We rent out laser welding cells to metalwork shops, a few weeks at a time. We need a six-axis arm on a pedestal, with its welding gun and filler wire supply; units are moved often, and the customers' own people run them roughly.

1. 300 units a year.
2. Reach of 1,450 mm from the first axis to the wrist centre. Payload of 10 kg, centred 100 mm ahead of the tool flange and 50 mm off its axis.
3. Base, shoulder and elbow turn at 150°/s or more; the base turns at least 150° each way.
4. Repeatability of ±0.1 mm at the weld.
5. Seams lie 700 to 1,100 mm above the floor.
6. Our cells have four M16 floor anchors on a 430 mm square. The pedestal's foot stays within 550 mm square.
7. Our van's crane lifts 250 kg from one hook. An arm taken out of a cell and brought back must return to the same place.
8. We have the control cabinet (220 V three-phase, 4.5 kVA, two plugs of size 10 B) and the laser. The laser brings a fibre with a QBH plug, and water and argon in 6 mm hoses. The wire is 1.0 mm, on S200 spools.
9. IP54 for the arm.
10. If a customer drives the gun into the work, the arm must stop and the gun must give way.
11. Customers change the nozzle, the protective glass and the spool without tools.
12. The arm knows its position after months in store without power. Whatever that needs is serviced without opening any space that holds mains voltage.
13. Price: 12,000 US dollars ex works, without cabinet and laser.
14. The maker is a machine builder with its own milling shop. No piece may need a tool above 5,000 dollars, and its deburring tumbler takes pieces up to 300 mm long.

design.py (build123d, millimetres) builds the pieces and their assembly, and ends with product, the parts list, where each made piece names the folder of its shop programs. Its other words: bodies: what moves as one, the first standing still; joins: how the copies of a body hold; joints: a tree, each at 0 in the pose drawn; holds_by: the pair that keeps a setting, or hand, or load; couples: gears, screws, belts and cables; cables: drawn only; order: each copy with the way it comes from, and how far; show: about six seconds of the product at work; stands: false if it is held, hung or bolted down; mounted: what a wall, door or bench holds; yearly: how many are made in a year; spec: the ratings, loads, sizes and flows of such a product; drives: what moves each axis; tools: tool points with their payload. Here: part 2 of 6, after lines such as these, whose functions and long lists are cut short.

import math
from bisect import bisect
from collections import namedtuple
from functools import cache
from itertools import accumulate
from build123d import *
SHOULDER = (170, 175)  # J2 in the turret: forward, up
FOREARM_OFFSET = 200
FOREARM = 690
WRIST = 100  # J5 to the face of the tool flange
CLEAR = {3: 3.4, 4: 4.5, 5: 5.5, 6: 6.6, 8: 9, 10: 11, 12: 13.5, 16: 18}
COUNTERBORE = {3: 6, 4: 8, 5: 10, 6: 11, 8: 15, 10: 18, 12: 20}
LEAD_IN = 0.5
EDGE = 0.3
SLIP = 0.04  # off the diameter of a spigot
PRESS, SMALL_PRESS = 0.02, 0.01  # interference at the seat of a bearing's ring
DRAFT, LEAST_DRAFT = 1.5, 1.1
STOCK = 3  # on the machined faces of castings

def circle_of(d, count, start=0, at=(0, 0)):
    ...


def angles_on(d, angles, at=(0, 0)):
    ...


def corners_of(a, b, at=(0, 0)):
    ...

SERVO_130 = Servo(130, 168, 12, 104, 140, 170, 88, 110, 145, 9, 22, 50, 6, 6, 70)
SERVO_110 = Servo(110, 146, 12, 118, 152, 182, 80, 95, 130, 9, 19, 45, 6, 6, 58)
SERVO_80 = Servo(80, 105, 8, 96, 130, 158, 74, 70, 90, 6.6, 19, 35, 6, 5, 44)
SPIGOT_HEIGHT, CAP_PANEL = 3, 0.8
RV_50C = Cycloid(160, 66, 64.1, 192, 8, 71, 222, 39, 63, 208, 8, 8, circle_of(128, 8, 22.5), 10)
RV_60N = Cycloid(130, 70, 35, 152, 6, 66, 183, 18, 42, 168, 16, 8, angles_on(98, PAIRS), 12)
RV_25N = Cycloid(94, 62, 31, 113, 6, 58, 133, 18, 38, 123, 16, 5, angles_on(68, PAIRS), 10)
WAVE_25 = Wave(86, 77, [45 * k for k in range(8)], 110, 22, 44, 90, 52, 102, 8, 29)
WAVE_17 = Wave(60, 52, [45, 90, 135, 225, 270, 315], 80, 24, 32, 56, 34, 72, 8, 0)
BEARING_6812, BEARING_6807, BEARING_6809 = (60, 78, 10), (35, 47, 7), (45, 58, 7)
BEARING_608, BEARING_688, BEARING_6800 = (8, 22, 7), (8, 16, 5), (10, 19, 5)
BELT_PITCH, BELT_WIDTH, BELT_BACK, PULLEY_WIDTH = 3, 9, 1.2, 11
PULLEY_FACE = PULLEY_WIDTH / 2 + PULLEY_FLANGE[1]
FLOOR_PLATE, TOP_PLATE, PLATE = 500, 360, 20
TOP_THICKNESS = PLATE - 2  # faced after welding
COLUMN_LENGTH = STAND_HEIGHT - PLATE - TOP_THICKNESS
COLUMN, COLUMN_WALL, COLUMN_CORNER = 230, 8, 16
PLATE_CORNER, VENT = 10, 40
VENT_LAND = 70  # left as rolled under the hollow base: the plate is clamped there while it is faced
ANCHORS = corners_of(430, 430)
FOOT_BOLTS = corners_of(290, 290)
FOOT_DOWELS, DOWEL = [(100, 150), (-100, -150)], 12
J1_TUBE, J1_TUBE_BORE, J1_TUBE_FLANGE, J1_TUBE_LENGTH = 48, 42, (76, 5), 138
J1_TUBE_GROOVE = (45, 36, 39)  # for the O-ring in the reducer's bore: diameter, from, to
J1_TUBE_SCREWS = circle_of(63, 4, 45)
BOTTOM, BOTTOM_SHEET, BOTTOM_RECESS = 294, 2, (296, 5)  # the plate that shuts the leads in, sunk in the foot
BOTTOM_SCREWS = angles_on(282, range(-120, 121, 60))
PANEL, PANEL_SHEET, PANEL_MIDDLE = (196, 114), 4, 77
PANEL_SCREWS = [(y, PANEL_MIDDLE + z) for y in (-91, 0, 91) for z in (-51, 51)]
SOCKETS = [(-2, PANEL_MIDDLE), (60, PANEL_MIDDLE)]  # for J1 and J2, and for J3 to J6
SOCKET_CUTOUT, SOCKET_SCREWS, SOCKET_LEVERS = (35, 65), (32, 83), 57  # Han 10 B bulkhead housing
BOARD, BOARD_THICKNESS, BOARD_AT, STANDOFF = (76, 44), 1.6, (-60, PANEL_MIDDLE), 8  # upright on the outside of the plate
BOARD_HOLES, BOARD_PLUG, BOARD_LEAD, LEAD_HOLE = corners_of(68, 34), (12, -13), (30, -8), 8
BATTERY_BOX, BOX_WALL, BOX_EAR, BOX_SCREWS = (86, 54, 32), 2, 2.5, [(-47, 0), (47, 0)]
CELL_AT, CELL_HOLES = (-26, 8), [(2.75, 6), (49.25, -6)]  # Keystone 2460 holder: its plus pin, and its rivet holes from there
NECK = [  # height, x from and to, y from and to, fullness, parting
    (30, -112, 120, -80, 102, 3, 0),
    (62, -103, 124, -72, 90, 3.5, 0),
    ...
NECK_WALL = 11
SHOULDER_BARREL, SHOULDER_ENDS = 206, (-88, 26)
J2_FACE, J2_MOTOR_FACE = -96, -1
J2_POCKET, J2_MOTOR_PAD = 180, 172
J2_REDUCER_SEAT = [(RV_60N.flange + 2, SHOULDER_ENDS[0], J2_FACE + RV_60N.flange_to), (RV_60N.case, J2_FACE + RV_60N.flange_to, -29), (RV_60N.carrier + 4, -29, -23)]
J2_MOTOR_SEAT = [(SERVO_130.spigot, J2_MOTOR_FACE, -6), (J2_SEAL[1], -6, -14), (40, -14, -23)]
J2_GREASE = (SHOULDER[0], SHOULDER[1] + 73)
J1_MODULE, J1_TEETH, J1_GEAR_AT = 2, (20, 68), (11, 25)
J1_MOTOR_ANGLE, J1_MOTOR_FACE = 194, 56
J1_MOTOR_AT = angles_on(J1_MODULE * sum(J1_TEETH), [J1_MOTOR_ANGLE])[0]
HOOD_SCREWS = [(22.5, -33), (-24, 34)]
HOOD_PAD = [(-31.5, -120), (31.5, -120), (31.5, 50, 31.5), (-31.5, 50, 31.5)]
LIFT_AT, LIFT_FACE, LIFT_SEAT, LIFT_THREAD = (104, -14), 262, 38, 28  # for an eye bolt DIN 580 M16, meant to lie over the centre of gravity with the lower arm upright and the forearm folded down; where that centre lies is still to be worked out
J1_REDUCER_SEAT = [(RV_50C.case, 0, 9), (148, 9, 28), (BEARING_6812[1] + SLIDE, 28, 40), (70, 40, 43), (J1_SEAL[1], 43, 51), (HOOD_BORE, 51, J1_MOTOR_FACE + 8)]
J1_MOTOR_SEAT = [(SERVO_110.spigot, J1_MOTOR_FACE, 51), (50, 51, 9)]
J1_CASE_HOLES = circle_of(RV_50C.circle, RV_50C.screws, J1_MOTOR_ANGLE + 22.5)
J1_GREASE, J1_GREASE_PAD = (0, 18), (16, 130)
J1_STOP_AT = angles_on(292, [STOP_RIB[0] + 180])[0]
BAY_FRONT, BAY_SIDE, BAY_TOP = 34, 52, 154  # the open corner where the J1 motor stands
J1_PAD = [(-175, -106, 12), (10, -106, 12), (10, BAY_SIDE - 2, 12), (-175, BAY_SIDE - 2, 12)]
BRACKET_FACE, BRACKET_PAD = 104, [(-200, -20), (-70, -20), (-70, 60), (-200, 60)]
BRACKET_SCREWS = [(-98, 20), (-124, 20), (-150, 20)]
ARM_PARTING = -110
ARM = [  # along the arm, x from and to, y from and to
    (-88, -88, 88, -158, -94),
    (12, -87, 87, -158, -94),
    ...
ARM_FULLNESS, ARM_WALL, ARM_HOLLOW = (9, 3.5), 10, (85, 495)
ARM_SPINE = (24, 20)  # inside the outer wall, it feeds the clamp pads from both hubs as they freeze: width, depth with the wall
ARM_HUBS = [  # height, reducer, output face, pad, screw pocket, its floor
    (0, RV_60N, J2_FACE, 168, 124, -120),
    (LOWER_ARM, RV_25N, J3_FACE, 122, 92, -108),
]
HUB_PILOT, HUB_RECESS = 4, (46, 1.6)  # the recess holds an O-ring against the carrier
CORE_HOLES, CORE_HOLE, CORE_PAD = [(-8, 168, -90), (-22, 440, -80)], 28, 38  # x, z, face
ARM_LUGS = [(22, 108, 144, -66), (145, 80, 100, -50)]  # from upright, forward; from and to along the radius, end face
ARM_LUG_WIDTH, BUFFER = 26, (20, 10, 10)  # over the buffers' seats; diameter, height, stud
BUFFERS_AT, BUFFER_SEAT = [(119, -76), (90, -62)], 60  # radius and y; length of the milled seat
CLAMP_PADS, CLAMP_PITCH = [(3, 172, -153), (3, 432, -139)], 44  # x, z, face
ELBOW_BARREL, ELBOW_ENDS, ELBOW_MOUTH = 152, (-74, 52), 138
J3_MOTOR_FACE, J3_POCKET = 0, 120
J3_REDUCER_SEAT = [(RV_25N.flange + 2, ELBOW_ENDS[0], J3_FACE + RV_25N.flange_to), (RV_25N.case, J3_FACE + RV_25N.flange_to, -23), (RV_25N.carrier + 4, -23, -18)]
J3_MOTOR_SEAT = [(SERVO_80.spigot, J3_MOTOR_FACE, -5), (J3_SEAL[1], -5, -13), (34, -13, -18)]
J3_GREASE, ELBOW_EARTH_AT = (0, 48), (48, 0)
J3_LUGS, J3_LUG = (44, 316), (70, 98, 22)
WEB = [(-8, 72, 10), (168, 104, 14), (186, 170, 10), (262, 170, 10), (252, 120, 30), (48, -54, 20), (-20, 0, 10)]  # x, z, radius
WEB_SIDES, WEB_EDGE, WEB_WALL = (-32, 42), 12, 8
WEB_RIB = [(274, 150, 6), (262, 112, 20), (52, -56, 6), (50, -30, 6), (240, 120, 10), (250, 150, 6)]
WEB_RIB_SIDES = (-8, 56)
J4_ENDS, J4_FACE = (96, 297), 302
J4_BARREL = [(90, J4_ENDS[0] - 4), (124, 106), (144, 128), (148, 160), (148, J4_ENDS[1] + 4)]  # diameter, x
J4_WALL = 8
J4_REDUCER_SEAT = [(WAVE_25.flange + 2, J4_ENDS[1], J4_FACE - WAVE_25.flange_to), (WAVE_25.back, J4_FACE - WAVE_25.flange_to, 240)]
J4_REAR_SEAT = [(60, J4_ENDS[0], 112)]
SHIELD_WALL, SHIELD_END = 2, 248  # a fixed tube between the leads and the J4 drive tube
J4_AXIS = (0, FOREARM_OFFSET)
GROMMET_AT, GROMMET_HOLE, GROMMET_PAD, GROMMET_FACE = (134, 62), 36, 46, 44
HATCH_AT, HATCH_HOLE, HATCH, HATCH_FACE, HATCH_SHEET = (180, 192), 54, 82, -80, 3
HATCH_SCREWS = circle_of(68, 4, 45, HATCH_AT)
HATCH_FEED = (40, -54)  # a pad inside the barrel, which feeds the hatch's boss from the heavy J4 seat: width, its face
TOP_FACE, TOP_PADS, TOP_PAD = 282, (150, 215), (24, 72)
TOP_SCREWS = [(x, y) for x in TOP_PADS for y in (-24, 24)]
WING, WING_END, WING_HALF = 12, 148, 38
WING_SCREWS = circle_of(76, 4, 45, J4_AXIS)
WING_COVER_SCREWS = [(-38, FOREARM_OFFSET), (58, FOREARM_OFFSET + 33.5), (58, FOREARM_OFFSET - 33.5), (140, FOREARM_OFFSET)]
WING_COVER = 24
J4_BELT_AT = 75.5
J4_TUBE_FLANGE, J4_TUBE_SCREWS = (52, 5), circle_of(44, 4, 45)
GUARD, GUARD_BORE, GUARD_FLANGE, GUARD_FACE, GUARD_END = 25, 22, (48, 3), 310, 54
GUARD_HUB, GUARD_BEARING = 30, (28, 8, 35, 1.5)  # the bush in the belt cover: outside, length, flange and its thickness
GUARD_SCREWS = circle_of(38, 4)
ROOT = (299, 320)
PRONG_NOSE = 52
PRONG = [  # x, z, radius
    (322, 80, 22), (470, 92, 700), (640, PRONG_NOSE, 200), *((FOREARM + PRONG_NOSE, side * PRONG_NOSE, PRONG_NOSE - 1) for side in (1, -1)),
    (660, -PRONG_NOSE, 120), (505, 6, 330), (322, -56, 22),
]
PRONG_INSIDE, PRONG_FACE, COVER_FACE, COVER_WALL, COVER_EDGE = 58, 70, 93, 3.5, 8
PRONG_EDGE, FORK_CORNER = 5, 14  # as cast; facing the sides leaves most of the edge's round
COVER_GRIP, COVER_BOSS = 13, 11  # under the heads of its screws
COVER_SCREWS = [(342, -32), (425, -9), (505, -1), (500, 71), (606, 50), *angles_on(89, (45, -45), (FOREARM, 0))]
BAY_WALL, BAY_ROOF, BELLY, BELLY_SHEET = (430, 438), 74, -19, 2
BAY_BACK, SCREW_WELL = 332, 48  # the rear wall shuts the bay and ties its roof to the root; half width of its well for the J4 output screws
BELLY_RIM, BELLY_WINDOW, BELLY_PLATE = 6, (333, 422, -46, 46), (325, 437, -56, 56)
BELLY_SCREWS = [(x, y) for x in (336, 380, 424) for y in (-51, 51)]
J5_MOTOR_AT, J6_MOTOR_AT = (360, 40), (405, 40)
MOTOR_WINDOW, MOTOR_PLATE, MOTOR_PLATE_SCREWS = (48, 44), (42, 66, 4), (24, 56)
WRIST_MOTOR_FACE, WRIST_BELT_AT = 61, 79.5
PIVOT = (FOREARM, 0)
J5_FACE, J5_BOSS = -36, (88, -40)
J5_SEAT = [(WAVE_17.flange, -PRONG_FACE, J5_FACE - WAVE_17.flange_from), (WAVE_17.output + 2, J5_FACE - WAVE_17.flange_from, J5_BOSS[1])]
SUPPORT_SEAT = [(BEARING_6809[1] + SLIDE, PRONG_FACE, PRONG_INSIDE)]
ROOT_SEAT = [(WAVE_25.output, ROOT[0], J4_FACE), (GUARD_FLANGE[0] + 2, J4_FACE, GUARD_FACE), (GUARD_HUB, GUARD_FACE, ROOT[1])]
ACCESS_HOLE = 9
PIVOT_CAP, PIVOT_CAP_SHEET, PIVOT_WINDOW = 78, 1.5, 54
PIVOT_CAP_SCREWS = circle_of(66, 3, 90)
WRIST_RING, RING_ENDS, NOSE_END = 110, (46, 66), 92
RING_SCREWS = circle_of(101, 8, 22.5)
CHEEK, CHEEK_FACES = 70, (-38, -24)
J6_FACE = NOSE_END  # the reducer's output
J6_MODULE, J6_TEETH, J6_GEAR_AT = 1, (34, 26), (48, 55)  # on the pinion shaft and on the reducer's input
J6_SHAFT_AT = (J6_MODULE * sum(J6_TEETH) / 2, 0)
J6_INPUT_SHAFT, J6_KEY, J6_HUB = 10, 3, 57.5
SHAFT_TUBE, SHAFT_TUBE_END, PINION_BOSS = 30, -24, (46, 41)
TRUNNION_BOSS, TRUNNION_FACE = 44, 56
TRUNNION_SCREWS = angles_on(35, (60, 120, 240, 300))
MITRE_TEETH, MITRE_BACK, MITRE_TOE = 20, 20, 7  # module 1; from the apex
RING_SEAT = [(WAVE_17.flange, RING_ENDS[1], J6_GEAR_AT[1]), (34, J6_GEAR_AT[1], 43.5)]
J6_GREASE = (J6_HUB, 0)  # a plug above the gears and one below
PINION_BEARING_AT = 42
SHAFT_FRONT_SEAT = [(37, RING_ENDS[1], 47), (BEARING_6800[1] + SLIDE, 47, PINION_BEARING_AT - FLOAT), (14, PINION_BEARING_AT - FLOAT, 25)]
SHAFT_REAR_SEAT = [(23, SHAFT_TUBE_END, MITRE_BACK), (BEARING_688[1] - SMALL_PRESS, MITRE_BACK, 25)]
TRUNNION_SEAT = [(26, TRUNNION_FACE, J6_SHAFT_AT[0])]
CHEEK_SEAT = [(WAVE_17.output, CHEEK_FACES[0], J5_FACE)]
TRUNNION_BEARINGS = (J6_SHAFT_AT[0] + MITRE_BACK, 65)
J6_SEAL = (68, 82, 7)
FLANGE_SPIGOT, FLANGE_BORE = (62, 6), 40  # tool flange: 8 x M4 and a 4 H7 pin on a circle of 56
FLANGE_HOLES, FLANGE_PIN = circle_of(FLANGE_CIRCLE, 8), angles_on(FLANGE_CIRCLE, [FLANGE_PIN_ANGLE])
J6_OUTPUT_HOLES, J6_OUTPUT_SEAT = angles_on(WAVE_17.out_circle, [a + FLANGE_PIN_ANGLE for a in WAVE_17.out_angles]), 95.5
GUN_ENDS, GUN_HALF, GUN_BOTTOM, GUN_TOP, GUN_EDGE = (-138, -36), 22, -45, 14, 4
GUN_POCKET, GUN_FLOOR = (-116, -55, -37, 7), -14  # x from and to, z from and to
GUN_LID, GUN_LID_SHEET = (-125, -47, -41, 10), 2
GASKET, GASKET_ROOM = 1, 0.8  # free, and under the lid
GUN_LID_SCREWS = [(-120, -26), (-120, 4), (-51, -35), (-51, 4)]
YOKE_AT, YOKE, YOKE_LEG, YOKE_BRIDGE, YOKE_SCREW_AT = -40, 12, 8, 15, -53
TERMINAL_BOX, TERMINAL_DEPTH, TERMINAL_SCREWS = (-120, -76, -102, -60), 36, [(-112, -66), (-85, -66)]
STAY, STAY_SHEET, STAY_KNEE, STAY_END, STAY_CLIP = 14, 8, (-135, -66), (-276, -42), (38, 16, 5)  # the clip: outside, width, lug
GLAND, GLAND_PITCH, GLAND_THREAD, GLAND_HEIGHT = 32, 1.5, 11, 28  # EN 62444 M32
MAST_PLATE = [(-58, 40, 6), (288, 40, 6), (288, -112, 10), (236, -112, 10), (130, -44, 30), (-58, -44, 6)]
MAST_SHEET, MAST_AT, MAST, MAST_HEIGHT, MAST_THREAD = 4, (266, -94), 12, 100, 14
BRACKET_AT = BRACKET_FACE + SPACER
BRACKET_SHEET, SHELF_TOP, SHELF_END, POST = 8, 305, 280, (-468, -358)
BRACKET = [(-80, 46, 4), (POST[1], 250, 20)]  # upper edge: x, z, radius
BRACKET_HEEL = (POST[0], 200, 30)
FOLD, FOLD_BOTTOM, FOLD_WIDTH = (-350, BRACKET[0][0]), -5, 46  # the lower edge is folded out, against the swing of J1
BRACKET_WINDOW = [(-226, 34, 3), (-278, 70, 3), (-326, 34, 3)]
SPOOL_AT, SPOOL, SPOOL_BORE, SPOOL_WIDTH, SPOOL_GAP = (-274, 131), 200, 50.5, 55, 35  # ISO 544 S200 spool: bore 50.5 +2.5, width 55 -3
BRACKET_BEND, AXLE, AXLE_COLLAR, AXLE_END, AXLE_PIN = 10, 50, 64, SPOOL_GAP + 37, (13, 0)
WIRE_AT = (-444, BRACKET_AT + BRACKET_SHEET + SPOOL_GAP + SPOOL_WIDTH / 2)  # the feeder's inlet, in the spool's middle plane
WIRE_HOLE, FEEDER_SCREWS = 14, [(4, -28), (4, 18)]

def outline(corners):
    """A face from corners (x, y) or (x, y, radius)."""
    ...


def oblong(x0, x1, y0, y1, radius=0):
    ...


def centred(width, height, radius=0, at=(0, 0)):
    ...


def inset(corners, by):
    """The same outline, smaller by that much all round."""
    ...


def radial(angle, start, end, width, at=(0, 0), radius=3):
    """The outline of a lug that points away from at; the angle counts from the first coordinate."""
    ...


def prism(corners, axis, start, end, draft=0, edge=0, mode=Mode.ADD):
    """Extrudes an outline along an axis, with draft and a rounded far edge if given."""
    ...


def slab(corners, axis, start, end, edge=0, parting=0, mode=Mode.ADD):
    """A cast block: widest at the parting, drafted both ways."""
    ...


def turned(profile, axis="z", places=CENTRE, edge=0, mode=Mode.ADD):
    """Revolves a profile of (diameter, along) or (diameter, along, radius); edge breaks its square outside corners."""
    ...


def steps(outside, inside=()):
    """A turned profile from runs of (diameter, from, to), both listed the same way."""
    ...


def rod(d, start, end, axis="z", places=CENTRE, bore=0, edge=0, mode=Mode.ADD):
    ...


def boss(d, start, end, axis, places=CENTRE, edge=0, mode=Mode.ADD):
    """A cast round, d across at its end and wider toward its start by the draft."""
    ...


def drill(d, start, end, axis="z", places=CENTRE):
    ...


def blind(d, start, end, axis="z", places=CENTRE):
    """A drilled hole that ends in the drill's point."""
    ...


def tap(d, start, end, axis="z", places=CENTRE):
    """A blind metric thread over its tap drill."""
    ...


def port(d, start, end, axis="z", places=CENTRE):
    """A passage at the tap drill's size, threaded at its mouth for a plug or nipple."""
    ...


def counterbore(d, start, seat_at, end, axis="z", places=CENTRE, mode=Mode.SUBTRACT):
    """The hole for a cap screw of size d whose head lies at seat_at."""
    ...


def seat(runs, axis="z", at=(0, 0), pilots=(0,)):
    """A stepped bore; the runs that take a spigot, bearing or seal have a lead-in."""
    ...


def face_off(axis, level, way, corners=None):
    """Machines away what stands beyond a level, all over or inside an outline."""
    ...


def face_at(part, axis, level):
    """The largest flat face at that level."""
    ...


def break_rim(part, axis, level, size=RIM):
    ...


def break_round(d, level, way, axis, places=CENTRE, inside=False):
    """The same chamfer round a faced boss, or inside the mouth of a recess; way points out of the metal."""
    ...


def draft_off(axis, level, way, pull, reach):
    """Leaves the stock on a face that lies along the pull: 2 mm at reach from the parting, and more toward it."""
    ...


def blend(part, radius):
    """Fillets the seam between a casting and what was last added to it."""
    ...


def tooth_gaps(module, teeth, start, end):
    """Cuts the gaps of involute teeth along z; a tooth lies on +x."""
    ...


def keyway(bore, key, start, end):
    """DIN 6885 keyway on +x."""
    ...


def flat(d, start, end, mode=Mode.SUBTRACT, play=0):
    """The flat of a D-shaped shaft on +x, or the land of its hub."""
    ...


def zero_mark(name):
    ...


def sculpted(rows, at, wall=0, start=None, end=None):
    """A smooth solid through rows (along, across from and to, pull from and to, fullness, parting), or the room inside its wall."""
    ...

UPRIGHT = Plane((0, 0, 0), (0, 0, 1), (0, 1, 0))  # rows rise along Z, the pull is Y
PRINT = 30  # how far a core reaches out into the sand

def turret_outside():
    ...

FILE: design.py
@cache
def turret_cores():
    floor = J1_MOTOR_FACE + STOCK
    with BuildPart() as bay:
        add(sculpted([(floor + 2, *NECK[1][1:]), *NECK[2:4], (190, *NECK[4][1:])], UPRIGHT, NECK_WALL))
        prism(oblong(-60, BAY_FRONT, 0, 300), "y", -200, 200, mode=Mode.SUBTRACT)
        prism(oblong(-200, -59, 0, 300), "y", -200, 200, mode=Mode.SUBTRACT)
        rod(SHOULDER_BARREL + 1, -110, 110, "y", [SHOULDER], mode=Mode.SUBTRACT)
        prism(oblong(-190, BAY_FRONT + 4, floor, 260, 8), "y", -120, BAY_SIDE)
        prism(oblong(-60, BAY_FRONT + 4, BAY_TOP, 260, 8), "y", 0, BAY_SIDE + 12)
        (case, _, step), (gear, _, roof), (bearing, _, top) = [(d - 2 * STOCK, start, end - STOCK) for d, start, end in J1_REDUCER_SEAT[:3]]
        turned(steps([(case, -PRINT, step), (gear, step, roof), (bearing, roof, top), (J1_REDUCER_SEAT[-1][0] - 2 * STOCK, top, floor + 5)]))
    with BuildPart() as barrel:
        (mouth, right, shoulder), (case, _, bottom), (relief, _, floor) = J2_REDUCER_SEAT
        turned([
            (0, right - PRINT), (mouth - 10, right - PRINT), (mouth - 2 * STOCK, shoulder - STOCK), (case - 2 * STOCK, shoulder - STOCK), (case - 8, bottom - STOCK),
            (relief - 8, bottom - STOCK), (relief - 10, floor - STOCK), (32, floor - STOCK), (32, J2_MOTOR_FACE + STOCK), (J2_POCKET, J2_MOTOR_FACE + STOCK, 3), (J2_POCKET + 4, 110), (0, 110),
        ], "y", [SHOULDER])
    return [bay.part, barrel.part]


def motor_holes(servo, at=(0, 0), turn=0):
    return circle_of(servo.circle, 4, 45 + turn, at)


def case_holes(reducer, at=(0, 0)):
    return circle_of(reducer.circle, reducer.screws, 180 / reducer.screws, at)


def make_turret():
    with BuildPart() as part:
        add(turret_outside())
        add(turret_cores(), mode=Mode.SUBTRACT)
        # J1
        face_off("z", 0, -1)
        break_rim(part, "z", 0)
        seat(J1_REDUCER_SEAT, pilots=(0, 2, 4))
        tap(RV_50C.screw, 0, 20, places=J1_CASE_HOLES)
        tap(16, 0, 23, places=[J1_STOP_AT])
        prism(J1_PAD, "z", J1_MOTOR_FACE, J1_MOTOR_FACE + 10, mode=Mode.SUBTRACT)
        prism(HOOD_PAD, "z", J1_MOTOR_FACE, J1_MOTOR_FACE + 10, mode=Mode.SUBTRACT)
        tap(5, J1_MOTOR_FACE, J1_MOTOR_FACE - 9, places=HOOD_SCREWS)
        seat(J1_MOTOR_SEAT, at=J1_MOTOR_AT)
        tap(8, J1_MOTOR_FACE, J1_MOTOR_FACE - 16, places=motor_holes(SERVO_110, J1_MOTOR_AT, J1_MOTOR_ANGLE))
        drill(J1_GREASE_PAD[0], J1_GREASE_PAD[1], J1_GREASE_PAD[1] + 5, "y", [J1_GREASE])
        port(6, J1_GREASE_PAD[1], J1_REDUCER_SEAT[1][0] / 2 - 1, "y", [J1_GREASE])
        zero_mark("turret J1")
        # J2
        face_off("y", SHOULDER_ENDS[0], -1, centred(220, 220, 109, SHOULDER))
        break_rim(part, "y", SHOULDER_ENDS[0])
        seat(J2_REDUCER_SEAT, "y", SHOULDER, pilots=(0, 1))
        shoulder = J2_REDUCER_SEAT[0][2]
        tap(RV_60N.screw, shoulder, shoulder + 18, "y", case_holes(RV_60N, SHOULDER))
        drill(J2_MOTOR_PAD, J2_MOTOR_FACE, J2_MOTOR_FACE + 10, "y", [SHOULDER])
        seat(J2_MOTOR_SEAT, "y", SHOULDER, pilots=(0, 1))
        tap(8, J2_MOTOR_FACE, J2_MOTOR_FACE - 16, "y", motor_holes(SERVO_130, SHOULDER))
        port(6, J2_MOTOR_FACE, -30, "y", [J2_GREASE])
        zero_mark("turret J2")
        # Lifting point
        drill(LIFT_SEAT, LIFT_FACE, LIFT_FACE + 10, places=[LIFT_AT])
        break_round(LIFT_SEAT, LIFT_FACE + STOCK - LEAD_IN, 1, "z", [LIFT_AT], inside=True)
        tap(16, LIFT_FACE, LIFT_FACE - LIFT_THREAD, places=[LIFT_AT])
        # Spool bracket
        face_off("y", BRACKET_FACE, 1, BRACKET_PAD)
        tap(8, BRACKET_FACE, BRACKET_FACE - 17, "y", BRACKET_SCREWS)
    return part.part


def arm_rows(rows):
    return [(*row, ARM_FULLNESS, ARM_PARTING) for row in rows]


@cache
def lower_arm_outside():
    with BuildPart() as part:
        add(sculpted(arm_rows(ARM), UPRIGHT, start=(ARM[0][2], "barrel"), end=(ARM[-1][2], "barrel")))
        for (z, _, face, pad, pocket, floor), (angle, start, end, lug_face) in zip(ARM_HUBS, ARM_LUGS):
            boss(pad, ARM_PARTING + 4, face + HUB_PILOT + STOCK, "y", [(0, z)], 6)
            prism(radial(90 - angle, start - 1, end + 1, ARM_LUG_WIDTH + 7, (0, z), 7), "y", ARM_PARTING, lug_face, DRAFT, 5)
            boss(pocket, -170, floor - STOCK, "y", [(0, z)], 3, Mode.SUBTRACT)
        for x, z, face in CLAMP_PADS:
            boss(24, face + 14, face - STOCK + 1, "y", [(x, z)], 5)
    return part.part


@cache
def lower_arm_cores():
    with BuildPart() as core:
        low, high = ARM_HOLLOW
        rows = [(low, *ARM[3][1:]), *ARM[3:6], (high, *ARM[5][1:])]
        add(sculpted(arm_rows(rows), UPRIGHT, ARM_WALL, (30, "barrel"), (30, "barrel")))
        half, depth = ARM_SPINE[0] / 2, ARM_SPINE[1]
        flank = [(half + 12, 0, 0), (half + 12, ARM_WALL - 1, 0), (half + 3, ARM_WALL - 1, 6), (half - 1, depth, 5)]
        section = outline(flank + [(-x, y, radius) for x, y, radius in flank[::-1]])
        loft([Pos(CLAMP_PADS[0][0], y, z) * section for z, _, _, y, _ in rows], ruled=True, mode=Mode.SUBTRACT)
        for x, z, face in CORE_HOLES:
            boss(CORE_HOLE - 6, ARM_PARTING, face + PRINT, "y", [(x, z)])
    return [core.part]


def hub_seat(reducer, face):
    return [(reducer.carrier, face + HUB_PILOT, face), (HUB_RECESS[0], face, face - HUB_RECESS[1])]


def buffer_seats():
    """The two sides of each stop lug; z points out of the lug, and y along the joint."""
    return [
        Pos(0, y, hub[0]) * Rot(0, lug[0], 0) * Pos(0, 0, radius) * Rot(0, 90 * side, 0) * Pos(0, 0, ARM_LUG_WIDTH / 2)
        for hub, lug, (radius, y) in zip(ARM_HUBS, ARM_LUGS, BUFFERS_AT) for side in (1, -1)
    ]


def make_lower_arm():
    with BuildPart() as part:
        add(lower_arm_outside())
        add(lower_arm_cores(), mode=Mode.SUBTRACT)
        for z, reducer, face, pad, pocket, floor in ARM_HUBS:
            drill(pad + 2, face + HUB_PILOT, face + 20, "y", [(0, z)])
            seat(hub_seat(reducer, face), "y", (0, z))
            drill(pocket - 6, floor - 10, floor, "y", [(0, z)])
            drill(CLEAR[reducer.out_screw], floor, face, "y", [(x, z - y) for x, y in reducer.out_holes])
            port(10, floor, face, "y", [(0, z)])  # grease outlet
        for x, z, face in CORE_HOLES:
            drill(CORE_PAD, face - 1, face + 10, "y", [(x, z)])
            drill(CORE_HOLE, face - 14, face, "y", [(x, z)])
        for x, z, face in CLAMP_PADS:
            drill(32, face - 10, face, "y", [(x, z)])
            tap(6, face, face + 11, "y", [(x, z)])
        with Locations([place * Pos(0, -BUFFER[0] / 2 - 1, 0) for place in buffer_seats()]):
            Box(BUFFER_SEAT, 40, 6, align=(Align.CENTER, Align.MIN, Align.MIN), mode=Mode.SUBTRACT)
        with Locations(buffer_seats()[::2]):
            Cylinder(6 / 2, ARM_LUG_WIDTH, align=(Align.CENTER, Align.CENTER, Align.MAX), mode=Mode.SUBTRACT)
        zero_mark("arm J2")
        zero_mark("arm J3")
    return part.part


@cache
def elbow_barrel():
    with BuildPart() as part:
        right, left = ELBOW_ENDS
        turned([(0, right - STOCK), (ELBOW_BARREL - 3, right - STOCK), (ELBOW_BARREL, 0), (ELBOW_MOUTH, left, 4), (0, left)], "y")
    return part.part


def j4_barrel_profile(wall=0, start=None, end=None):
    (rear, a), (low, b), (high, c), (waist, d), (front, e) = [(across - 2 * wall, x) for across, x in J4_BARREL]
    a, e = start or a, end or e
    return [(0, a), (rear, a), (low, b + wall, 20), (high, c + wall / 2, 40), (waist, d, 200), (front, e), (0, e)]


@cache
def elbow_outside():
    with BuildPart() as part:
        turned(j4_barrel_profile(), "x", [J4_AXIS])
        draft_off("x", J4_ENDS[0], -1, "y", 60)
        draft_off("x", J4_ENDS[1], 1, "y", 80)
        slab(WEB, "y", *WEB_SIDES, WEB_EDGE - 4)
        blend(part, 10)
        add(elbow_barrel())
        slab(WEB_RIB, "y", *WEB_RIB_SIDES, 3)
        slab(radial(90 - J3_LUGS[1], *J3_LUG[:2], J3_LUG[2] + 4, radius=6), "y", ELBOW_ENDS[0] + 2, 8, 2)
        prism(radial(90 - J3_LUGS[0], *J3_LUG[:2], J3_LUG[2] + 4, radius=5), "y", -10, ELBOW_ENDS[0] + 2, DRAFT, 2)
        boss(HATCH, -10, HATCH_FACE - STOCK, "y", [HATCH_AT], 2)
        blend(part, 4)
        boss(GROMMET_PAD, WEB_SIDES[1] - 4, GROMMET_FACE + STOCK, "y", [GROMMET_AT], 6)
        for x in TOP_PADS:
            slab(oblong(x - TOP_PAD[0] / 2, x + TOP_PAD[0] / 2, TOP_FACE - 30, TOP_FACE + STOCK, 4), "y", -TOP_PAD[1] / 2, TOP_PAD[1] / 2, 2)
    return part.part


@cache
def elbow_cores():
    with BuildPart() as room:
        slab(inset(WEB, WEB_WALL), "y", WEB_SIDES[0] + WEB_WALL, WEB_SIDES[1] - WEB_WALL)
        add(elbow_barrel(), mode=Mode.SUBTRACT)
        prism(oblong(J4_REDUCER_SEAT[1][2], 300, 100, 300), "y", -60, 60, mode=Mode.SUBTRACT)
        turned(j4_barrel_profile(J4_WALL, J4_REAR_SEAT[0][2] - 2, J4_REDUCER_SEAT[1][2]), "x", [J4_AXIS])
        for x in TOP_PADS:
            prism(oblong(x - 10, x + 10, TOP_FACE - 24, TOP_FACE, 3), "y", -60, 60, mode=Mode.SUBTRACT)
        boss(HATCH - 2, HATCH_FACE, HATCH_FACE + 16, "y", [HATCH_AT], 3, Mode.SUBTRACT)
        prism(radial(0, HATCH_HOLE / 2, HATCH, HATCH_FEED[0], HATCH_AT, 5), "y", HATCH_FACE, HATCH_FEED[1], DRAFT, 3, Mode.SUBTRACT)
        (mouth, front, shoulder), (back, *_) = J4_REDUCER_SEAT
        turned(steps([(J4_REAR_SEAT[0][0] - 2 * STOCK, J4_ENDS[0] - PRINT, 150), (back - 2 * STOCK, 150, shoulder + STOCK), (mouth - 2 * STOCK, shoulder + STOCK, front + PRINT)]), "x", [J4_AXIS])
        boss(HATCH_HOLE - 2 * STOCK, -20, HATCH_FACE - PRINT, "y", [HATCH_AT])
        boss(GROMMET_HOLE - 2 * STOCK, 10, GROMMET_FACE + PRINT, "y", [GROMMET_AT])
    with BuildPart() as barrel:
        (mouth, right, shoulder), (case, _, bottom), (relief, _, floor) = J3_REDUCER_SEAT
        turned([  # the mouth's wall thickens toward the shoulder that feeds it
            (0, right - PRINT), (mouth - 12, right - PRINT), (mouth - 10, right - STOCK), (mouth - 14, shoulder - STOCK), (case - 2 * STOCK, shoulder - STOCK), (case - 8, bottom - STOCK),
            (relief - 8, bottom - STOCK), (relief - 10, floor - STOCK), (28, floor - STOCK), (28, J3_MOTOR_FACE + STOCK), (J3_POCKET - 2, J3_MOTOR_FACE + STOCK, 3), (J3_POCKET + 2, ELBOW_ENDS[1] + PRINT), (0, ELBOW_ENDS[1] + PRINT),
        ], "y")
    return [room.part, barrel.part]


def make_elbow_housing():
    with BuildPart() as part:
        add(elbow_outside())
        add(elbow_cores(), mode=Mode.SUBTRACT)
        # J3
        drill(ELBOW_BARREL + 4, ELBOW_ENDS[0] - 10, ELBOW_ENDS[0], "y")
        break_rim(part, "y", ELBOW_ENDS[0])
        seat(J3_REDUCER_SEAT, "y", pilots=(0, 1))
        shoulder = J3_REDUCER_SEAT[0][2]
        tap(RV_25N.screw, shoulder, shoulder + 13, "y", case_holes(RV_25N))
        drill(J3_POCKET - 10, J3_MOTOR_FACE, J3_MOTOR_FACE + 10, "y")
        seat(J3_MOTOR_SEAT, "y", pilots=(0, 1))
        tap(6, J3_MOTOR_FACE, J3_MOTOR_FACE - 13.5, "y", motor_holes(SERVO_80))
        port(6, J3_MOTOR_FACE, -24, "y", [J3_GREASE])
        tap(4, J3_MOTOR_FACE, J3_MOTOR_FACE - 9, "y", [ELBOW_EARTH_AT])
        zero_mark("elbow J3")
        # J4
        face_off("x", J4_ENDS[1], 1)
        break_rim(part, "x", J4_ENDS[1])
        seat(J4_REDUCER_SEAT, "x", J4_AXIS, pilots=(1,))
        shoulder = J4_REDUCER_SEAT[0][2]
        tap(4, shoulder, shoulder - 10, "x", case_holes(WAVE_25, J4_AXIS))
        drill(116, J4_ENDS[0] - 10, J4_ENDS[0], "x", [J4_AXIS])
        seat(J4_REAR_SEAT, "x", J4_AXIS)
        tap(5, J4_ENDS[0], J4_ENDS[0] + 10.5, "x", WING_SCREWS)
        zero_mark("elbow J4")
        # Cable ways and the pads of the mast plate
        drill(HATCH + 8, HATCH_FACE - 10, HATCH_FACE, "y", [HATCH_AT])
        break_round(HATCH, HATCH_FACE, -1, "y", [HATCH_AT])
        seat([(HATCH_HOLE, HATCH_FACE, HATCH_FACE + 28)], "y", HATCH_AT)
        tap(4, HATCH_FACE, HATCH_FACE + 9, "y", HATCH_SCREWS)
        drill(GROMMET_PAD + 4, GROMMET_FACE, WEB_RIB_SIDES[1] + 1, "y", [GROMMET_AT])
        seat([(GROMMET_HOLE, GROMMET_FACE, GROMMET_FACE - 14)], "y", GROMMET_AT)
        face_off("z", TOP_FACE, 1)
        tap(8, TOP_FACE, TOP_FACE - 14, places=TOP_SCREWS)
    return part.part


def wing_outline():
    z, hub = FOREARM_OFFSET, 46
    return [(-hub, z - hub - 2, hub - 1), (WING_END, z - WING_HALF, 12), (WING_END, z + WING_HALF, 12), (-hub, z + hub + 2, hub - 1)]


def cover_outside(corners, axis, face, crown):
    """A cover as cast, with stock under its rim."""
    with BuildPart() as part:
        prism(corners, axis, face - math.copysign(2, crown - face), crown, DRAFT + 1, COVER_EDGE)
    return part.part


def cover_core(corners, axis, face, crown, screws):
    """The room under a cover; each screw has a boss that runs into the wall."""
    way, wall = math.copysign(1, crown - face), outline(corners).outer_wire()
    with BuildPart() as core:
        prism(inset(corners, COVER_WALL + 0.5), axis, face - 2 * way, crown - way * COVER_WALL, DRAFT + 1, COVER_EDGE - COVER_WALL)
        for at in screws:
            outward = wall.closest_points(Vector(at))[0] - Vector(at)
            prism(radial(math.degrees(math.atan2(outward.Y, outward.X)), -COVER_BOSS / 2, 20, COVER_BOSS, at, COVER_BOSS / 2 - 0.5), axis, face - 3 * way, crown, mode=Mode.SUBTRACT)
    return core.part


def cover_holes(axis, face, crown, screws):
    way = math.copysign(1, crown - face)
    face_off(axis, face, -way)
    counterbore(4, crown + way, face + COVER_GRIP * way, face, axis, screws)


def j4_cover_sizes():
    face = J4_ENDS[0] - WING
    return wing_outline(), "x", face, face - WING_COVER


def make_j4_belt_cover():
    corners, axis, face, crown = j4_cover_sizes()
    with BuildPart() as part:
        add(cover_outside(corners, axis, face, crown))
        add(cover_core(corners, axis, face, crown, WING_COVER_SCREWS), mode=Mode.SUBTRACT)
        cover_holes(axis, face, crown, WING_COVER_SCREWS)
        drill(GUARD_BEARING[0], crown - 1, crown + 6, axis, [J4_AXIS])
    return part.part


def forearm_cover_sizes(side):
    return inset(PRONG, 1.5), "y", side * PRONG_FACE, side * COVER_FACE


def cap_screws():
    return [(FOREARM + x, z) for x, z in PIVOT_CAP_SCREWS]


def make_left_forearm_cover():
    corners, axis, face, crown = forearm_cover_sizes(1)
    with BuildPart() as part:
        add(cover_outside(corners, axis, face, crown))
        add(cover_core(corners, axis, face, crown, COVER_SCREWS), mode=Mode.SUBTRACT)
        cover_holes(axis, face, crown, COVER_SCREWS)
        break_round(COUNTERBORE[4], crown, 1, axis, COVER_SCREWS, inside=True)
        drill(PIVOT_WINDOW, crown + 1, crown - 6, axis, [PIVOT])
        drill(3, crown + 1, crown - 5, axis, cap_screws())
    return part.part


def make_right_forearm_cover():
    with BuildPart() as part:
        add(mirror(make_left_forearm_cover(), Plane.XZ, mode=Mode.PRIVATE))
    return part.part


@cache
def forearm_outside():
    with BuildPart() as part:
        slab(inset(PRONG, -1.8), "y", -PRONG_FACE - 2, PRONG_FACE + 2, PRONG_EDGE)
        turned([(0, ROOT[0] - 4), (J4_BARREL[-1][0], ROOT[0] - 4), (J4_BARREL[-1][0] - 2, ROOT[1] + 2, 20), (96, ROOT[1] + 42), (0, ROOT[1] + 42)], "x")
        draft_off("x", ROOT[0], -1, "y", 80)
    return part.part

@cache
def forearm_cores():
    with BuildPart() as core:
        gap = PRONG_INSIDE
        prism(oblong(BAY_WALL[1], FOREARM + PRONG_NOSE + PRINT, -gap, gap, FORK_CORNER), "z", -100, 110)
        prism(oblong(ROOT[1], BAY_WALL[1] + 30, -gap, gap, 6), "z", -100, BELLY - 2)
        prism(oblong(*BELLY_WINDOW, 8), "z", BELLY - 3, BELLY + BELLY_RIM + 1)
        prism(oblong(BAY_BACK, BAY_WALL[0], -gap, gap, 6), "z", BELLY + BELLY_RIM, BAY_ROOF, edge=4)
        prism(oblong(ROOT[1], BAY_BACK + 10, -SCREW_WELL, SCREW_WELL, 6), "z", BELLY + BELLY_RIM, SCREW_WELL, edge=4)
        boss(J5_BOSS[0] - 1, -gap - 2, J5_BOSS[1] + 2, "y", [PIVOT], PRONG_EDGE, Mode.SUBTRACT)
        cored = SUPPORT_SEAT[0][0] - 2 * STOCK
        rod(cored, -PRONG_FACE - 2, PRONG_FACE + 2, "y", [PIVOT])
        turned([(0, gap - 1), (cored + 11, gap - 1), (cored, gap + 4.5), (0, gap + 4.5)], "y", [PIVOT])  # casts the chamfer at the bore's inner end
    return [core.part]


def motor_plate_screws(at):
    return corners_of(*MOTOR_PLATE_SCREWS, at)


def j4_output_holes():
    return angles_on(WAVE_25.out_circle, WAVE_25.out_angles)


def access_holes():
    return [at for at in j4_output_holes() if at[1] > BELLY]


def belly_seat():
    """Milled from wall to wall, so that no ledge is left beside the plate."""
    return oblong(ROOT[1], BELLY_PLATE[1] + 12, -PRONG_INSIDE, PRONG_INSIDE, 6)


def make_forearm():
    with BuildPart() as part:
        add(forearm_outside())
        add(forearm_cores(), mode=Mode.SUBTRACT)
        # J4
        face_off("x", ROOT[0], -1)
        break_rim(part, "x", ROOT[0])
        seat(ROOT_SEAT, "x", pilots=(0, 2))
        drill(GUARD_HUB, ROOT[1], ROOT[1] + 1, "x")
        drill(CLEAR[4], J4_FACE, ROOT[1] + 1, "x", j4_output_holes())
        drill(ACCESS_HOLE, BAY_WALL[0] - 1, BAY_WALL[1] + 1, "x", access_holes())
        tap(3, GUARD_FACE, GUARD_FACE + 6.5, "x", GUARD_SCREWS)
        zero_mark("forearm J4")
        # Sides
        for side, motor in ((-1, J5_MOTOR_AT), (1, J6_MOTOR_AT)):
            face = side * PRONG_FACE
            face_off("y", face, side, oblong(ROOT[1] - 2, 800, -120, 120))
            prism(centred(*MOTOR_WINDOW, 4, motor), "y", face, side * (PRONG_INSIDE - 1), mode=Mode.SUBTRACT)
            tap(4, face, face - side * 8, "y", COVER_SCREWS + motor_plate_screws(motor))
        # J5
        seat(J5_SEAT, "y", PIVOT, pilots=(0, 1))
        drill(J5_BOSS[0] + 2, J5_BOSS[1], J5_BOSS[1] + 5, "y", [PIVOT])
        shoulder = J5_SEAT[0][2]
        tap(4, shoulder, shoulder + 10, "y", case_holes(WAVE_17, PIVOT))
        seat(SUPPORT_SEAT, "y", PIVOT)
        zero_mark("forearm J5")
        # The seat of the belly plate
        prism(belly_seat(), "z", BELLY, BELLY - 2, mode=Mode.SUBTRACT)
        prism([(BAY_WALL[1] - LEAD_IN, BELLY), (BAY_WALL[1], BELLY), (BAY_WALL[1], BELLY + LEAD_IN)], "y", FORK_CORNER - PRONG_INSIDE, PRONG_INSIDE - FORK_CORNER, mode=Mode.SUBTRACT)
        drill(4, BELLY, BELLY + BELLY_RIM, places=BELLY_SCREWS)
    return part.part


@cache
def wrist_outside():
    (rear, front), (outer, inner) = RING_ENDS, CHEEK_FACES
    with BuildPart() as cheek:
        rod(CHEEK, outer - 4, inner + 4, "y")
        draft_off("y", outer, -1, "z", 40)
        draft_off("y", inner, 1, "z", 40)
    with BuildPart() as part:
        rod(SHAFT_TUBE, SHAFT_TUBE_END - 4, front + 4, "x", [J6_SHAFT_AT])
        draft_off("x", SHAFT_TUBE_END, -1, "z", 20)
        turned([(0, J6_SHAFT_AT[0] - 12), (TRUNNION_BOSS, J6_SHAFT_AT[0] - 8, 6), (TRUNNION_BOSS, TRUNNION_FACE + 4), (0, TRUNNION_FACE + 4)], "y")
        draft_off("y", TRUNNION_FACE, 1, "z", 25)
        turned([(0, rear - 8), (40, rear - 7, 10), (WRIST_RING - 34, rear - 1), (WRIST_RING, rear + 0.5, 3), (WRIST_RING, front + 4), (0, front + 4)], "x")
        turned([(0, PINION_BOSS[1] - 1), (PINION_BOSS[0], PINION_BOSS[1], 4), (PINION_BOSS[0], rear + 6), (0, rear + 6)], "x", [J6_SHAFT_AT])
        draft_off("x", front, 1, "z", 58)
        slab(oblong(0, rear + 8, outer + 0.5, inner - 0.5, 3), "z", 1 - CHEEK / 2, CHEEK / 2 - 1, 2)
        add(cheek.part)
    return part.part


def j5_output_holes():
    return angles_on(WAVE_17.out_circle, WAVE_17.out_angles)


def make_wrist_housing():
    with BuildPart() as part:
        add(wrist_outside())
        # J6
        face_off("x", RING_ENDS[1], 1)
        seat(RING_SEAT, "x")
        seat(SHAFT_FRONT_SEAT, "x", J6_SHAFT_AT, pilots=(1,))
        tap(4, RING_ENDS[1], RING_ENDS[1] - 11, "x", RING_SCREWS)
        drill(SHAFT_TUBE + 2, SHAFT_TUBE_END - 5, SHAFT_TUBE_END, "x", [J6_SHAFT_AT])
        seat(SHAFT_REAR_SEAT, "x", J6_SHAFT_AT, pilots=(0, 1))
        for side in (1, -1):
            port(6, side * WRIST_RING / 2, side * (WAVE_17.flange / 2 - 1), places=[J6_GREASE])
        # J5
        outer, inner = CHEEK_FACES
        drill(CHEEK + 4, outer - 5, outer, "y")
        seat(CHEEK_SEAT, "y")
        drill(CLEAR[4], outer, inner + 3, "y", j5_output_holes())
        prism(oblong(-40, CHEEK / 2 + 1, inner, inner + 10), "z", -50, 50, mode=Mode.SUBTRACT)
        drill(TRUNNION_BOSS + 4, TRUNNION_FACE, TRUNNION_FACE + 5, "y")
        seat(TRUNNION_SEAT, "y")
        tap(4, TRUNNION_FACE, TRUNNION_FACE - 10.5, "y", TRUNNION_SCREWS)
        zero_mark("wrist")
    return part.part


# ================================================================ Plate, tube and sheet


FLOOR_OUTLINE, TOP_OUTLINE = [centred(side, side, PLATE_CORNER) for side in (FLOOR_PLATE, TOP_PLATE)]


def make_floor_plate():
    with BuildPart() as part:
        prism(FLOOR_OUTLINE, "z", 0, PLATE)
        break_rim(part, "z", PLATE)
        drill(CLEAR[16], 0, PLATE, places=ANCHORS)
        drill(VENT, 0, PLATE)
    return part.part


def make_column():
    with BuildPart() as part:
        section = centred(COLUMN, COLUMN, COLUMN_CORNER)
        prism(section, "z", 0, COLUMN_LENGTH)
        prism(inset(section, COLUMN_WALL), "z", 0, COLUMN_LENGTH, mode=Mode.SUBTRACT)
    return part.part


def make_top_plate():
    with BuildPart() as part:
        prism(TOP_OUTLINE, "z", 0, TOP_THICKNESS)
        for level in (0, TOP_THICKNESS):
            break_rim(part, "z", level)
        turned([(0, 0), (VENT_LAND, 0), (VENT_LAND, PLATE), (0, PLATE)])
        drill(VENT, 0, PLATE)
        drill(16, 0, TOP_THICKNESS, places=FOOT_BOLTS)
        break_round(16, 0, -1, "z", FOOT_BOLTS, inside=True)
        blind(DOWEL, TOP_THICKNESS, TOP_THICKNESS - DOWEL - 1, places=FOOT_DOWELS)
    return part.part


def on_panel(places):
    return [(y, z - PANEL_MIDDLE) for y, z in places]


def socket_screws():
    return [hole for at in SOCKETS for hole in corners_of(*SOCKET_SCREWS, at)]


def on_board(places):
    """From the battery board, which stands upright and faces backward, to the connector plate."""
    return [(BOARD_AT[0] - y, BOARD_AT[1] - x) for x, y in places]


def make_connector_plate():
    with BuildPart() as part:
        prism(centred(*PANEL, 4), "z", 0, PANEL_SHEET)
        for at in on_panel(SOCKETS):
            prism(centred(*SOCKET_CUTOUT, 2, at), "z", 0, PANEL_SHEET, mode=Mode.SUBTRACT)
        drill(CLEAR[4], 0, PANEL_SHEET, places=on_panel(PANEL_SCREWS))
        drill(4, 0, PANEL_SHEET, places=on_panel(socket_screws()))
        drill(3, 0, PANEL_SHEET, places=on_panel(on_board(BOARD_HOLES + BOX_SCREWS)))
        drill(LEAD_HOLE, 0, PANEL_SHEET, places=on_panel(on_board([BOARD_LEAD])))
    return part.part


def make_bottom_plate():
    with BuildPart() as part:
        rod(BOTTOM, 0, BOTTOM_SHEET)
        drill(CLEAR[4], 0, BOTTOM_SHEET, places=BOTTOM_SCREWS)
    return part.part


def make_battery_board():
    with BuildPart() as part:
        prism(centred(*BOARD), "z", 0, BOARD_THICKNESS)
        drill(3.2, 0, BOARD_THICKNESS, places=BOARD_HOLES)
        drill(LEAD_HOLE, 0, BOARD_THICKNESS, places=[BOARD_LEAD])
        drill(2.6, 0, BOARD_THICKNESS, places=[(CELL_AT[0] + x, CELL_AT[1] + y) for x, y in CELL_HOLES])
    return part.part


def make_harness_hatch():
    with BuildPart() as part:
        rod(HATCH - 2, 0, HATCH_SHEET, bore=GLAND + 0.4)
        drill(CLEAR[4], 0, HATCH_SHEET, places=[(x - HATCH_AT[0], z - HATCH_AT[1]) for x, z in HATCH_SCREWS])
    return part.part


def make_belly_plate():
    with BuildPart() as part:
        prism(oblong(*BELLY_PLATE, 8), "z", 0, BELLY_SHEET)
        drill(CLEAR[4], 0, BELLY_SHEET, places=BELLY_SCREWS)
    return part.part


def make_pivot_cap():
    with BuildPart() as part:
        rod(PIVOT_CAP, 0, PIVOT_CAP_SHEET)
        drill(CLEAR[3], 0, PIVOT_CAP_SHEET, places=PIVOT_CAP_SCREWS)
    return part.part


def make_mast_plate():
    with BuildPart() as part:
        prism(MAST_PLATE, "z", 0, MAST_SHEET)
        for level in (0, MAST_SHEET):
            break_rim(part, "z", level, EDGE)
        drill(CLEAR[8], 0, MAST_SHEET, places=TOP_SCREWS)
        drill(CLEAR[6], 0, MAST_SHEET, places=[MAST_AT])
    return part.part


FOLD_START = FOLD_BOTTOM + BRACKET_SHEET + BRACKET_BEND


def bracket_outline(top, bottom=FOLD_START):
    return [(FOLD[1], bottom), *BRACKET, (POST[1], top), (POST[0], top), BRACKET_HEEL, (FOLD[0], FOLD_START), *([(FOLD[0], bottom)] if bottom < FOLD_START else [])]


def feeder_holes():
    return [(WIRE_AT[0] + x, WIRE_AT[1] - BRACKET_AT + y) for x, y in FEEDER_SCREWS]


def bracket_legs():
    """The shelf and the fold: each one's section (y, z, radius) from the flat round its tip and back, and its ends along x."""
    t, r = BRACKET_SHEET, BRACKET_BEND
    return [
        ([(0, face + way * (t + r), 0), (0, face, t + r), (tip, face, 0), (tip, face + way * t, 0), (t, face + way * t, r), (t, face + way * (t + r), 0)], ends)
        for face, way, tip, ends in ((SHELF_TOP, -1, SHELF_END - BRACKET_AT, POST), (FOLD_BOTTOM, 1, FOLD_WIDTH, FOLD))
    ]


def make_spool_bracket():
    t = BRACKET_SHEET
    start = SHELF_TOP - t - BRACKET_BEND
    with BuildPart() as part:
        prism(bracket_outline(start), "y", 0, t)
        prism(BRACKET_WINDOW, "y", 0, t, mode=Mode.SUBTRACT)
        chamfer([edge for level in (0, t) for edge in face_at(part, "y", level).edges() if FOLD_START + 1 < edge.center().Z < start - 1], EDGE)
        for corners, ends in bracket_legs():
            leg = prism(corners, "x", *ends, mode=Mode.PRIVATE)
            cut = [face_at(leg, "y", corners[2][0]), *(face_at(leg, "x", end) for end in ends)]
            add(leg.chamfer(EDGE, None, [edge for edge in {edge for face in cut for edge in face.edges()} if abs(edge.center().Z - corners[0][1]) > 1]))
        drill(CLEAR[8], 0, t, "y", BRACKET_SCREWS)
        drill(CLEAR[12], 0, t, "y", [SPOOL_AT])
        drill(CLEAR[6], SHELF_TOP - t, SHELF_TOP, places=feeder_holes())
        drill(WIRE_HOLE, SHELF_TOP - t, SHELF_TOP, places=[(WIRE_AT[0], WIRE_AT[1] - BRACKET_AT)])
    return part.part


def make_gun_lid():
    with BuildPart() as part:
        prism(oblong(*GUN_LID, 3), "y", 0, GUN_LID_SHEET)
        drill(CLEAR[3], 0, GUN_LID_SHEET, "y", GUN_LID_SCREWS)
    return part.part


def make_gun_gasket():
    with BuildPart() as part:
        prism(oblong(*GUN_LID, 3), "y", 0, GASKET)
        prism(oblong(*GUN_POCKET, 6), "y", 0, GASKET, mode=Mode.SUBTRACT)
        drill(CLEAR[3], 0, GASKET, "y", GUN_LID_SCREWS)
    return part.part


def make_sleeve_stay():
    """Takes the pull of the process sleeve to the angle adapter, past the fibre's plug."""
    (knee, low), (end, high), root, half = STAY_KNEE, STAY_END, TERMINAL_SCREWS[1][0] + STAY / 2, STAY / 2
    with BuildPart() as part:
        prism([
            (root, low - half, 4), (root, low + half, 4), (knee, low + half, 40), (end + STAY, high + half, 40),
            (end - half, high + half, 4), (end - half, high - half, 4), (end + STAY, high - half, 40), (knee, low - half, 40),
        ], "y", 0, STAY_SHEET)
        drill(CLEAR[4], 0, STAY_SHEET, "y", TERMINAL_SCREWS)
        drill(5, 0, STAY_SHEET, "y", [STAY_END])
    return part.part


def yoke_outline():
    inner, outer, foot, under = GUN_HALF + 0.2, GUN_HALF + YOKE_LEG, YOKE_SCREW_AT - 7, GUN_TOP + 1
    return [(-outer, foot, 2), (-inner, foot), (-inner, under, 3), (inner, under, 3), (inner, foot), (outer, foot, 2), (outer, under + YOKE_BRIDGE, 14), (-outer, under + YOKE_BRIDGE, 14)]


def make_clamp_yoke():
    outer, under = GUN_HALF + YOKE_LEG, GUN_TOP + 1
    with BuildPart() as part:
        prism(yoke_outline(), "x", 0, YOKE)
        drill(CLEAR[4], -outer, outer, "y", [(YOKE / 2, YOKE_SCREW_AT)])
        drill(5, under, under + YOKE_BRIDGE, places=[(YOKE / 2, 0)])
    return part.part


# ================================================================ Turned pieces and gears


def make_j1_cable_tube():
    flange, thick = J1_TUBE_FLANGE
    with BuildPart() as part:
        turned(steps([(flange, -thick, 0), (J1_TUBE - SLIP, 0, J1_TUBE_LENGTH)], [(J1_TUBE_BORE, -thick, J1_TUBE_LENGTH)]), edge=LEAD_IN)
        rod(J1_TUBE, *J1_TUBE_GROOVE[1:], bore=J1_TUBE_GROOVE[0], mode=Mode.SUBTRACT)
        drill(CLEAR[4], -thick, 0, places=J1_TUBE_SCREWS)
    return part.part


J1_PINION = (5, 30, 46)  # hub from, teeth from and to, along the motor's shaft
J1_PINION_HUB, J1_PINION_SCREW = 34, 16


def make_j1_pinion():
    hub, start, end = J1_PINION
    teeth = J1_TEETH[0]
    with BuildPart() as part:
        turned(steps([(J1_PINION_HUB, hub, start), (J1_MODULE * (teeth + 2), start, end)], [(SERVO_110.shaft, hub, end)]), edge=EDGE)
        tooth_gaps(J1_MODULE, teeth, start, end)
        keyway(SERVO_110.shaft, SERVO_110.key, hub, end)
        drill(5, -J1_PINION_HUB / 2, 0, "x", [(0, J1_PINION_SCREW)])
    return part.part


J4_HUB = J4_FACE - WAVE_25.length - 7  # the wave generator's rear face
J4_BEARING_AT = J4_ENDS[0] + SPIGOT_HEIGHT  # the front of the rear bearing
J4_TUBE_END = J4_HUB - J4_BELT_AT + PULLEY_WIDTH / 2 + 1
J4_TUBE_FLAT = 15


def make_j4_drive_tube():
    """The bearing slides over the pulley's seat, and is tight only on its own."""
    (flange, thick), (journal, _, width), shoulder = J4_TUBE_FLANGE, BEARING_6807, J4_HUB - J4_BEARING_AT
    with BuildPart() as part:
        turned(steps(
            [(journal - SLIP, -2, 0), (flange, 0, thick), (journal + 2, thick, shoulder), (journal + SMALL_PRESS, shoulder, shoulder + width), (journal - SLIP, shoulder + width + 1, J4_TUBE_END)],
            [(WAVE_25.bore, -2, J4_TUBE_END)],
        ), edge=EDGE)
        drill(CLEAR[3], 0, thick, places=J4_TUBE_SCREWS)
        flat(journal, J4_TUBE_END - J4_TUBE_FLAT, J4_TUBE_END)
    return part.part


def make_j4_cable_guard():
    with BuildPart() as part:
        rod(GUARD, GUARD_FACE - ROOT[1], GUARD_FACE - GUARD_END, bore=GUARD_BORE)
    return part.part


def make_guard_flange():
    """Its hub is the guard's pilot in the forearm; the bore leaves room for the adhesive."""
    (flange, thick), start = GUARD_FLANGE, GUARD_FACE - ROOT[1]
    with BuildPart() as part:
        turned(steps([(GUARD_HUB - SLIP, start, 0), (flange, 0, thick)], [(GUARD + SLIP, start, thick)]), edge=EDGE)
        drill(CLEAR[3], 0, thick, places=GUARD_SCREWS)
    return part.part


SHIELD_SKIM = (J4_REAR_SEAT[0][0] - 0.1, J4_BEARING_AT, J4_REAR_SEAT[0][2] + 3)  # room for the adhesive


def make_j4_shield():
    d = J4_REAR_SEAT[0][0]
    with BuildPart() as part:
        turned(steps([SHIELD_SKIM, (d, SHIELD_SKIM[2], SHIELD_END)], [(d - 2 * SHIELD_WALL, J4_BEARING_AT, SHIELD_END)]))
    return part.part


TRUNNION_HEAD = (48.5, 67, TRUNNION_BEARINGS[1] + BEARING_608[2])  # diameter, from, to


def make_j5_trunnion():
    """Carries the wrist in the left prong, and the J6 input shaft inside."""
    (head, neck, crown), (inner, outer), (_, race, width) = TRUNNION_HEAD, TRUNNION_BEARINGS, BEARING_608
    with BuildPart() as part:
        turned(steps(
            [(TRUNNION_SEAT[0][0] - SLIP, inner, TRUNNION_FACE), (BEARING_6809[0] + SMALL_PRESS, TRUNNION_FACE, neck), (head, neck, crown)],
            [(race - SMALL_PRESS, inner, inner + width), (16, inner + width, outer), (race - SMALL_PRESS, outer, crown)],
        ), edge=EDGE)
        counterbore(4, crown, neck, TRUNNION_FACE, places=TRUNNION_SCREWS)
    return part.part


SHAFT_SETBACK = 0.5  # a shaft ends this far inside its hub, so that the end screw clamps
SHAFT_THREAD = 8
INPUT_ENDS = (J6_SHAFT_AT[0] + MITRE_TOE + SHAFT_SETBACK, WRIST_BELT_AT + PULLEY_FACE - SHAFT_SETBACK)
MITRE_FLAT = MITRE_BACK - MITRE_TOE - SHAFT_SETBACK


def make_j6_input_shaft():
    (start, end), (inner, outer), (d, _, width) = INPUT_ENDS, TRUNNION_BEARINGS, BEARING_608
    with BuildPart() as part:
        turned(steps([(d, start, inner + width), (10, inner + width, outer), (d, outer, end)]), edge=EDGE)
        flat(d, start, start + MITRE_FLAT)
        flat(d, outer + width, end)
        tap(4, start, start + SHAFT_THREAD)
        tap(4, end, end - SHAFT_THREAD)
    return part.part


PINION_SHAFT = (MITRE_TOE + SHAFT_SETBACK, SHAFT_REAR_SEAT[1][2], SHAFT_FRONT_SEAT[1][1], *J6_GEAR_AT)


def make_j6_pinion_shaft():
    """The shank is eased up to the front bearing's seat."""
    start, shoulder, collar, teeth_from, end = PINION_SHAFT
    teeth, journal = J6_TEETH[0], BEARING_6800[0]
    with BuildPart() as part:
        turned(steps([
            (BEARING_688[0], start, shoulder), (journal - 0.1, shoulder, PINION_BEARING_AT - 1), (journal + SMALL_PRESS, PINION_BEARING_AT, collar),
            (12.4, collar, teeth_from), (J6_MODULE * (teeth + 2), teeth_from, end),
        ]), edge=EDGE)
        tooth_gaps(J6_MODULE, teeth, teeth_from, end)
        flat(BEARING_688[0], start, start + MITRE_FLAT)
        tap(4, start, start + SHAFT_THREAD)
    return part.part


J6_INPUT_GEAR = tuple(J6_FACE - x for x in (J6_HUB, *J6_GEAR_AT[::-1]))  # hub from, teeth from and to, in the reducer's frame


def make_j6_input_gear():
    (hub, start, end), teeth = J6_INPUT_GEAR, J6_TEETH[1]
    with BuildPart() as part:
        turned(steps([(18, hub, start), (J6_MODULE * (teeth + 2), start, end)], [(J6_INPUT_SHAFT, hub, end)]), edge=EDGE)
        tooth_gaps(J6_MODULE, teeth, start, end)
        keyway(J6_INPUT_SHAFT, J6_KEY, hub, end)
    return part.part


def make_wrist_nose():
    """The black ring that holds the J6 reducer and seal. The reducer's flange centres it on the wrist."""
    start, shoulder, seal = RING_ENDS[1], J6_FACE - WAVE_17.flange_from, NOSE_END - J6_SEAL[2]
    with BuildPart() as part:
        turned(steps([(WRIST_RING, start, NOSE_END)], [(WAVE_17.flange, start, shoulder), (WAVE_17.output + 2, shoulder, seal), (J6_SEAL[1], seal, NOSE_END)]), edge=LEAD_IN)
        drill(CLEAR[4], start, NOSE_END, places=RING_SCREWS)
        tap(4, shoulder, shoulder + 10, places=case_holes(WAVE_17))
        zero_mark("nose")
    return part.part


def make_tool_flange():
    """Its skirt sits on the reducer's output, and the seal runs on it."""
    (spigot, height), skirt = FLANGE_SPIGOT, NOSE_END - J6_SEAL[2] + 0.5
    with BuildPart() as part:
        turned(steps([(J6_SEAL[0], skirt, WRIST - height), (spigot, WRIST - height, WRIST)], [(WAVE_17.output, skirt, J6_FACE), (FLANGE_BORE, J6_FACE, WRIST)]), edge=EDGE)
        counterbore(4, WRIST, J6_OUTPUT_SEAT, J6_FACE, places=J6_OUTPUT_HOLES)
        drill(4, J6_FACE, WRIST, places=FLANGE_HOLES + FLANGE_PIN)
    return part.part
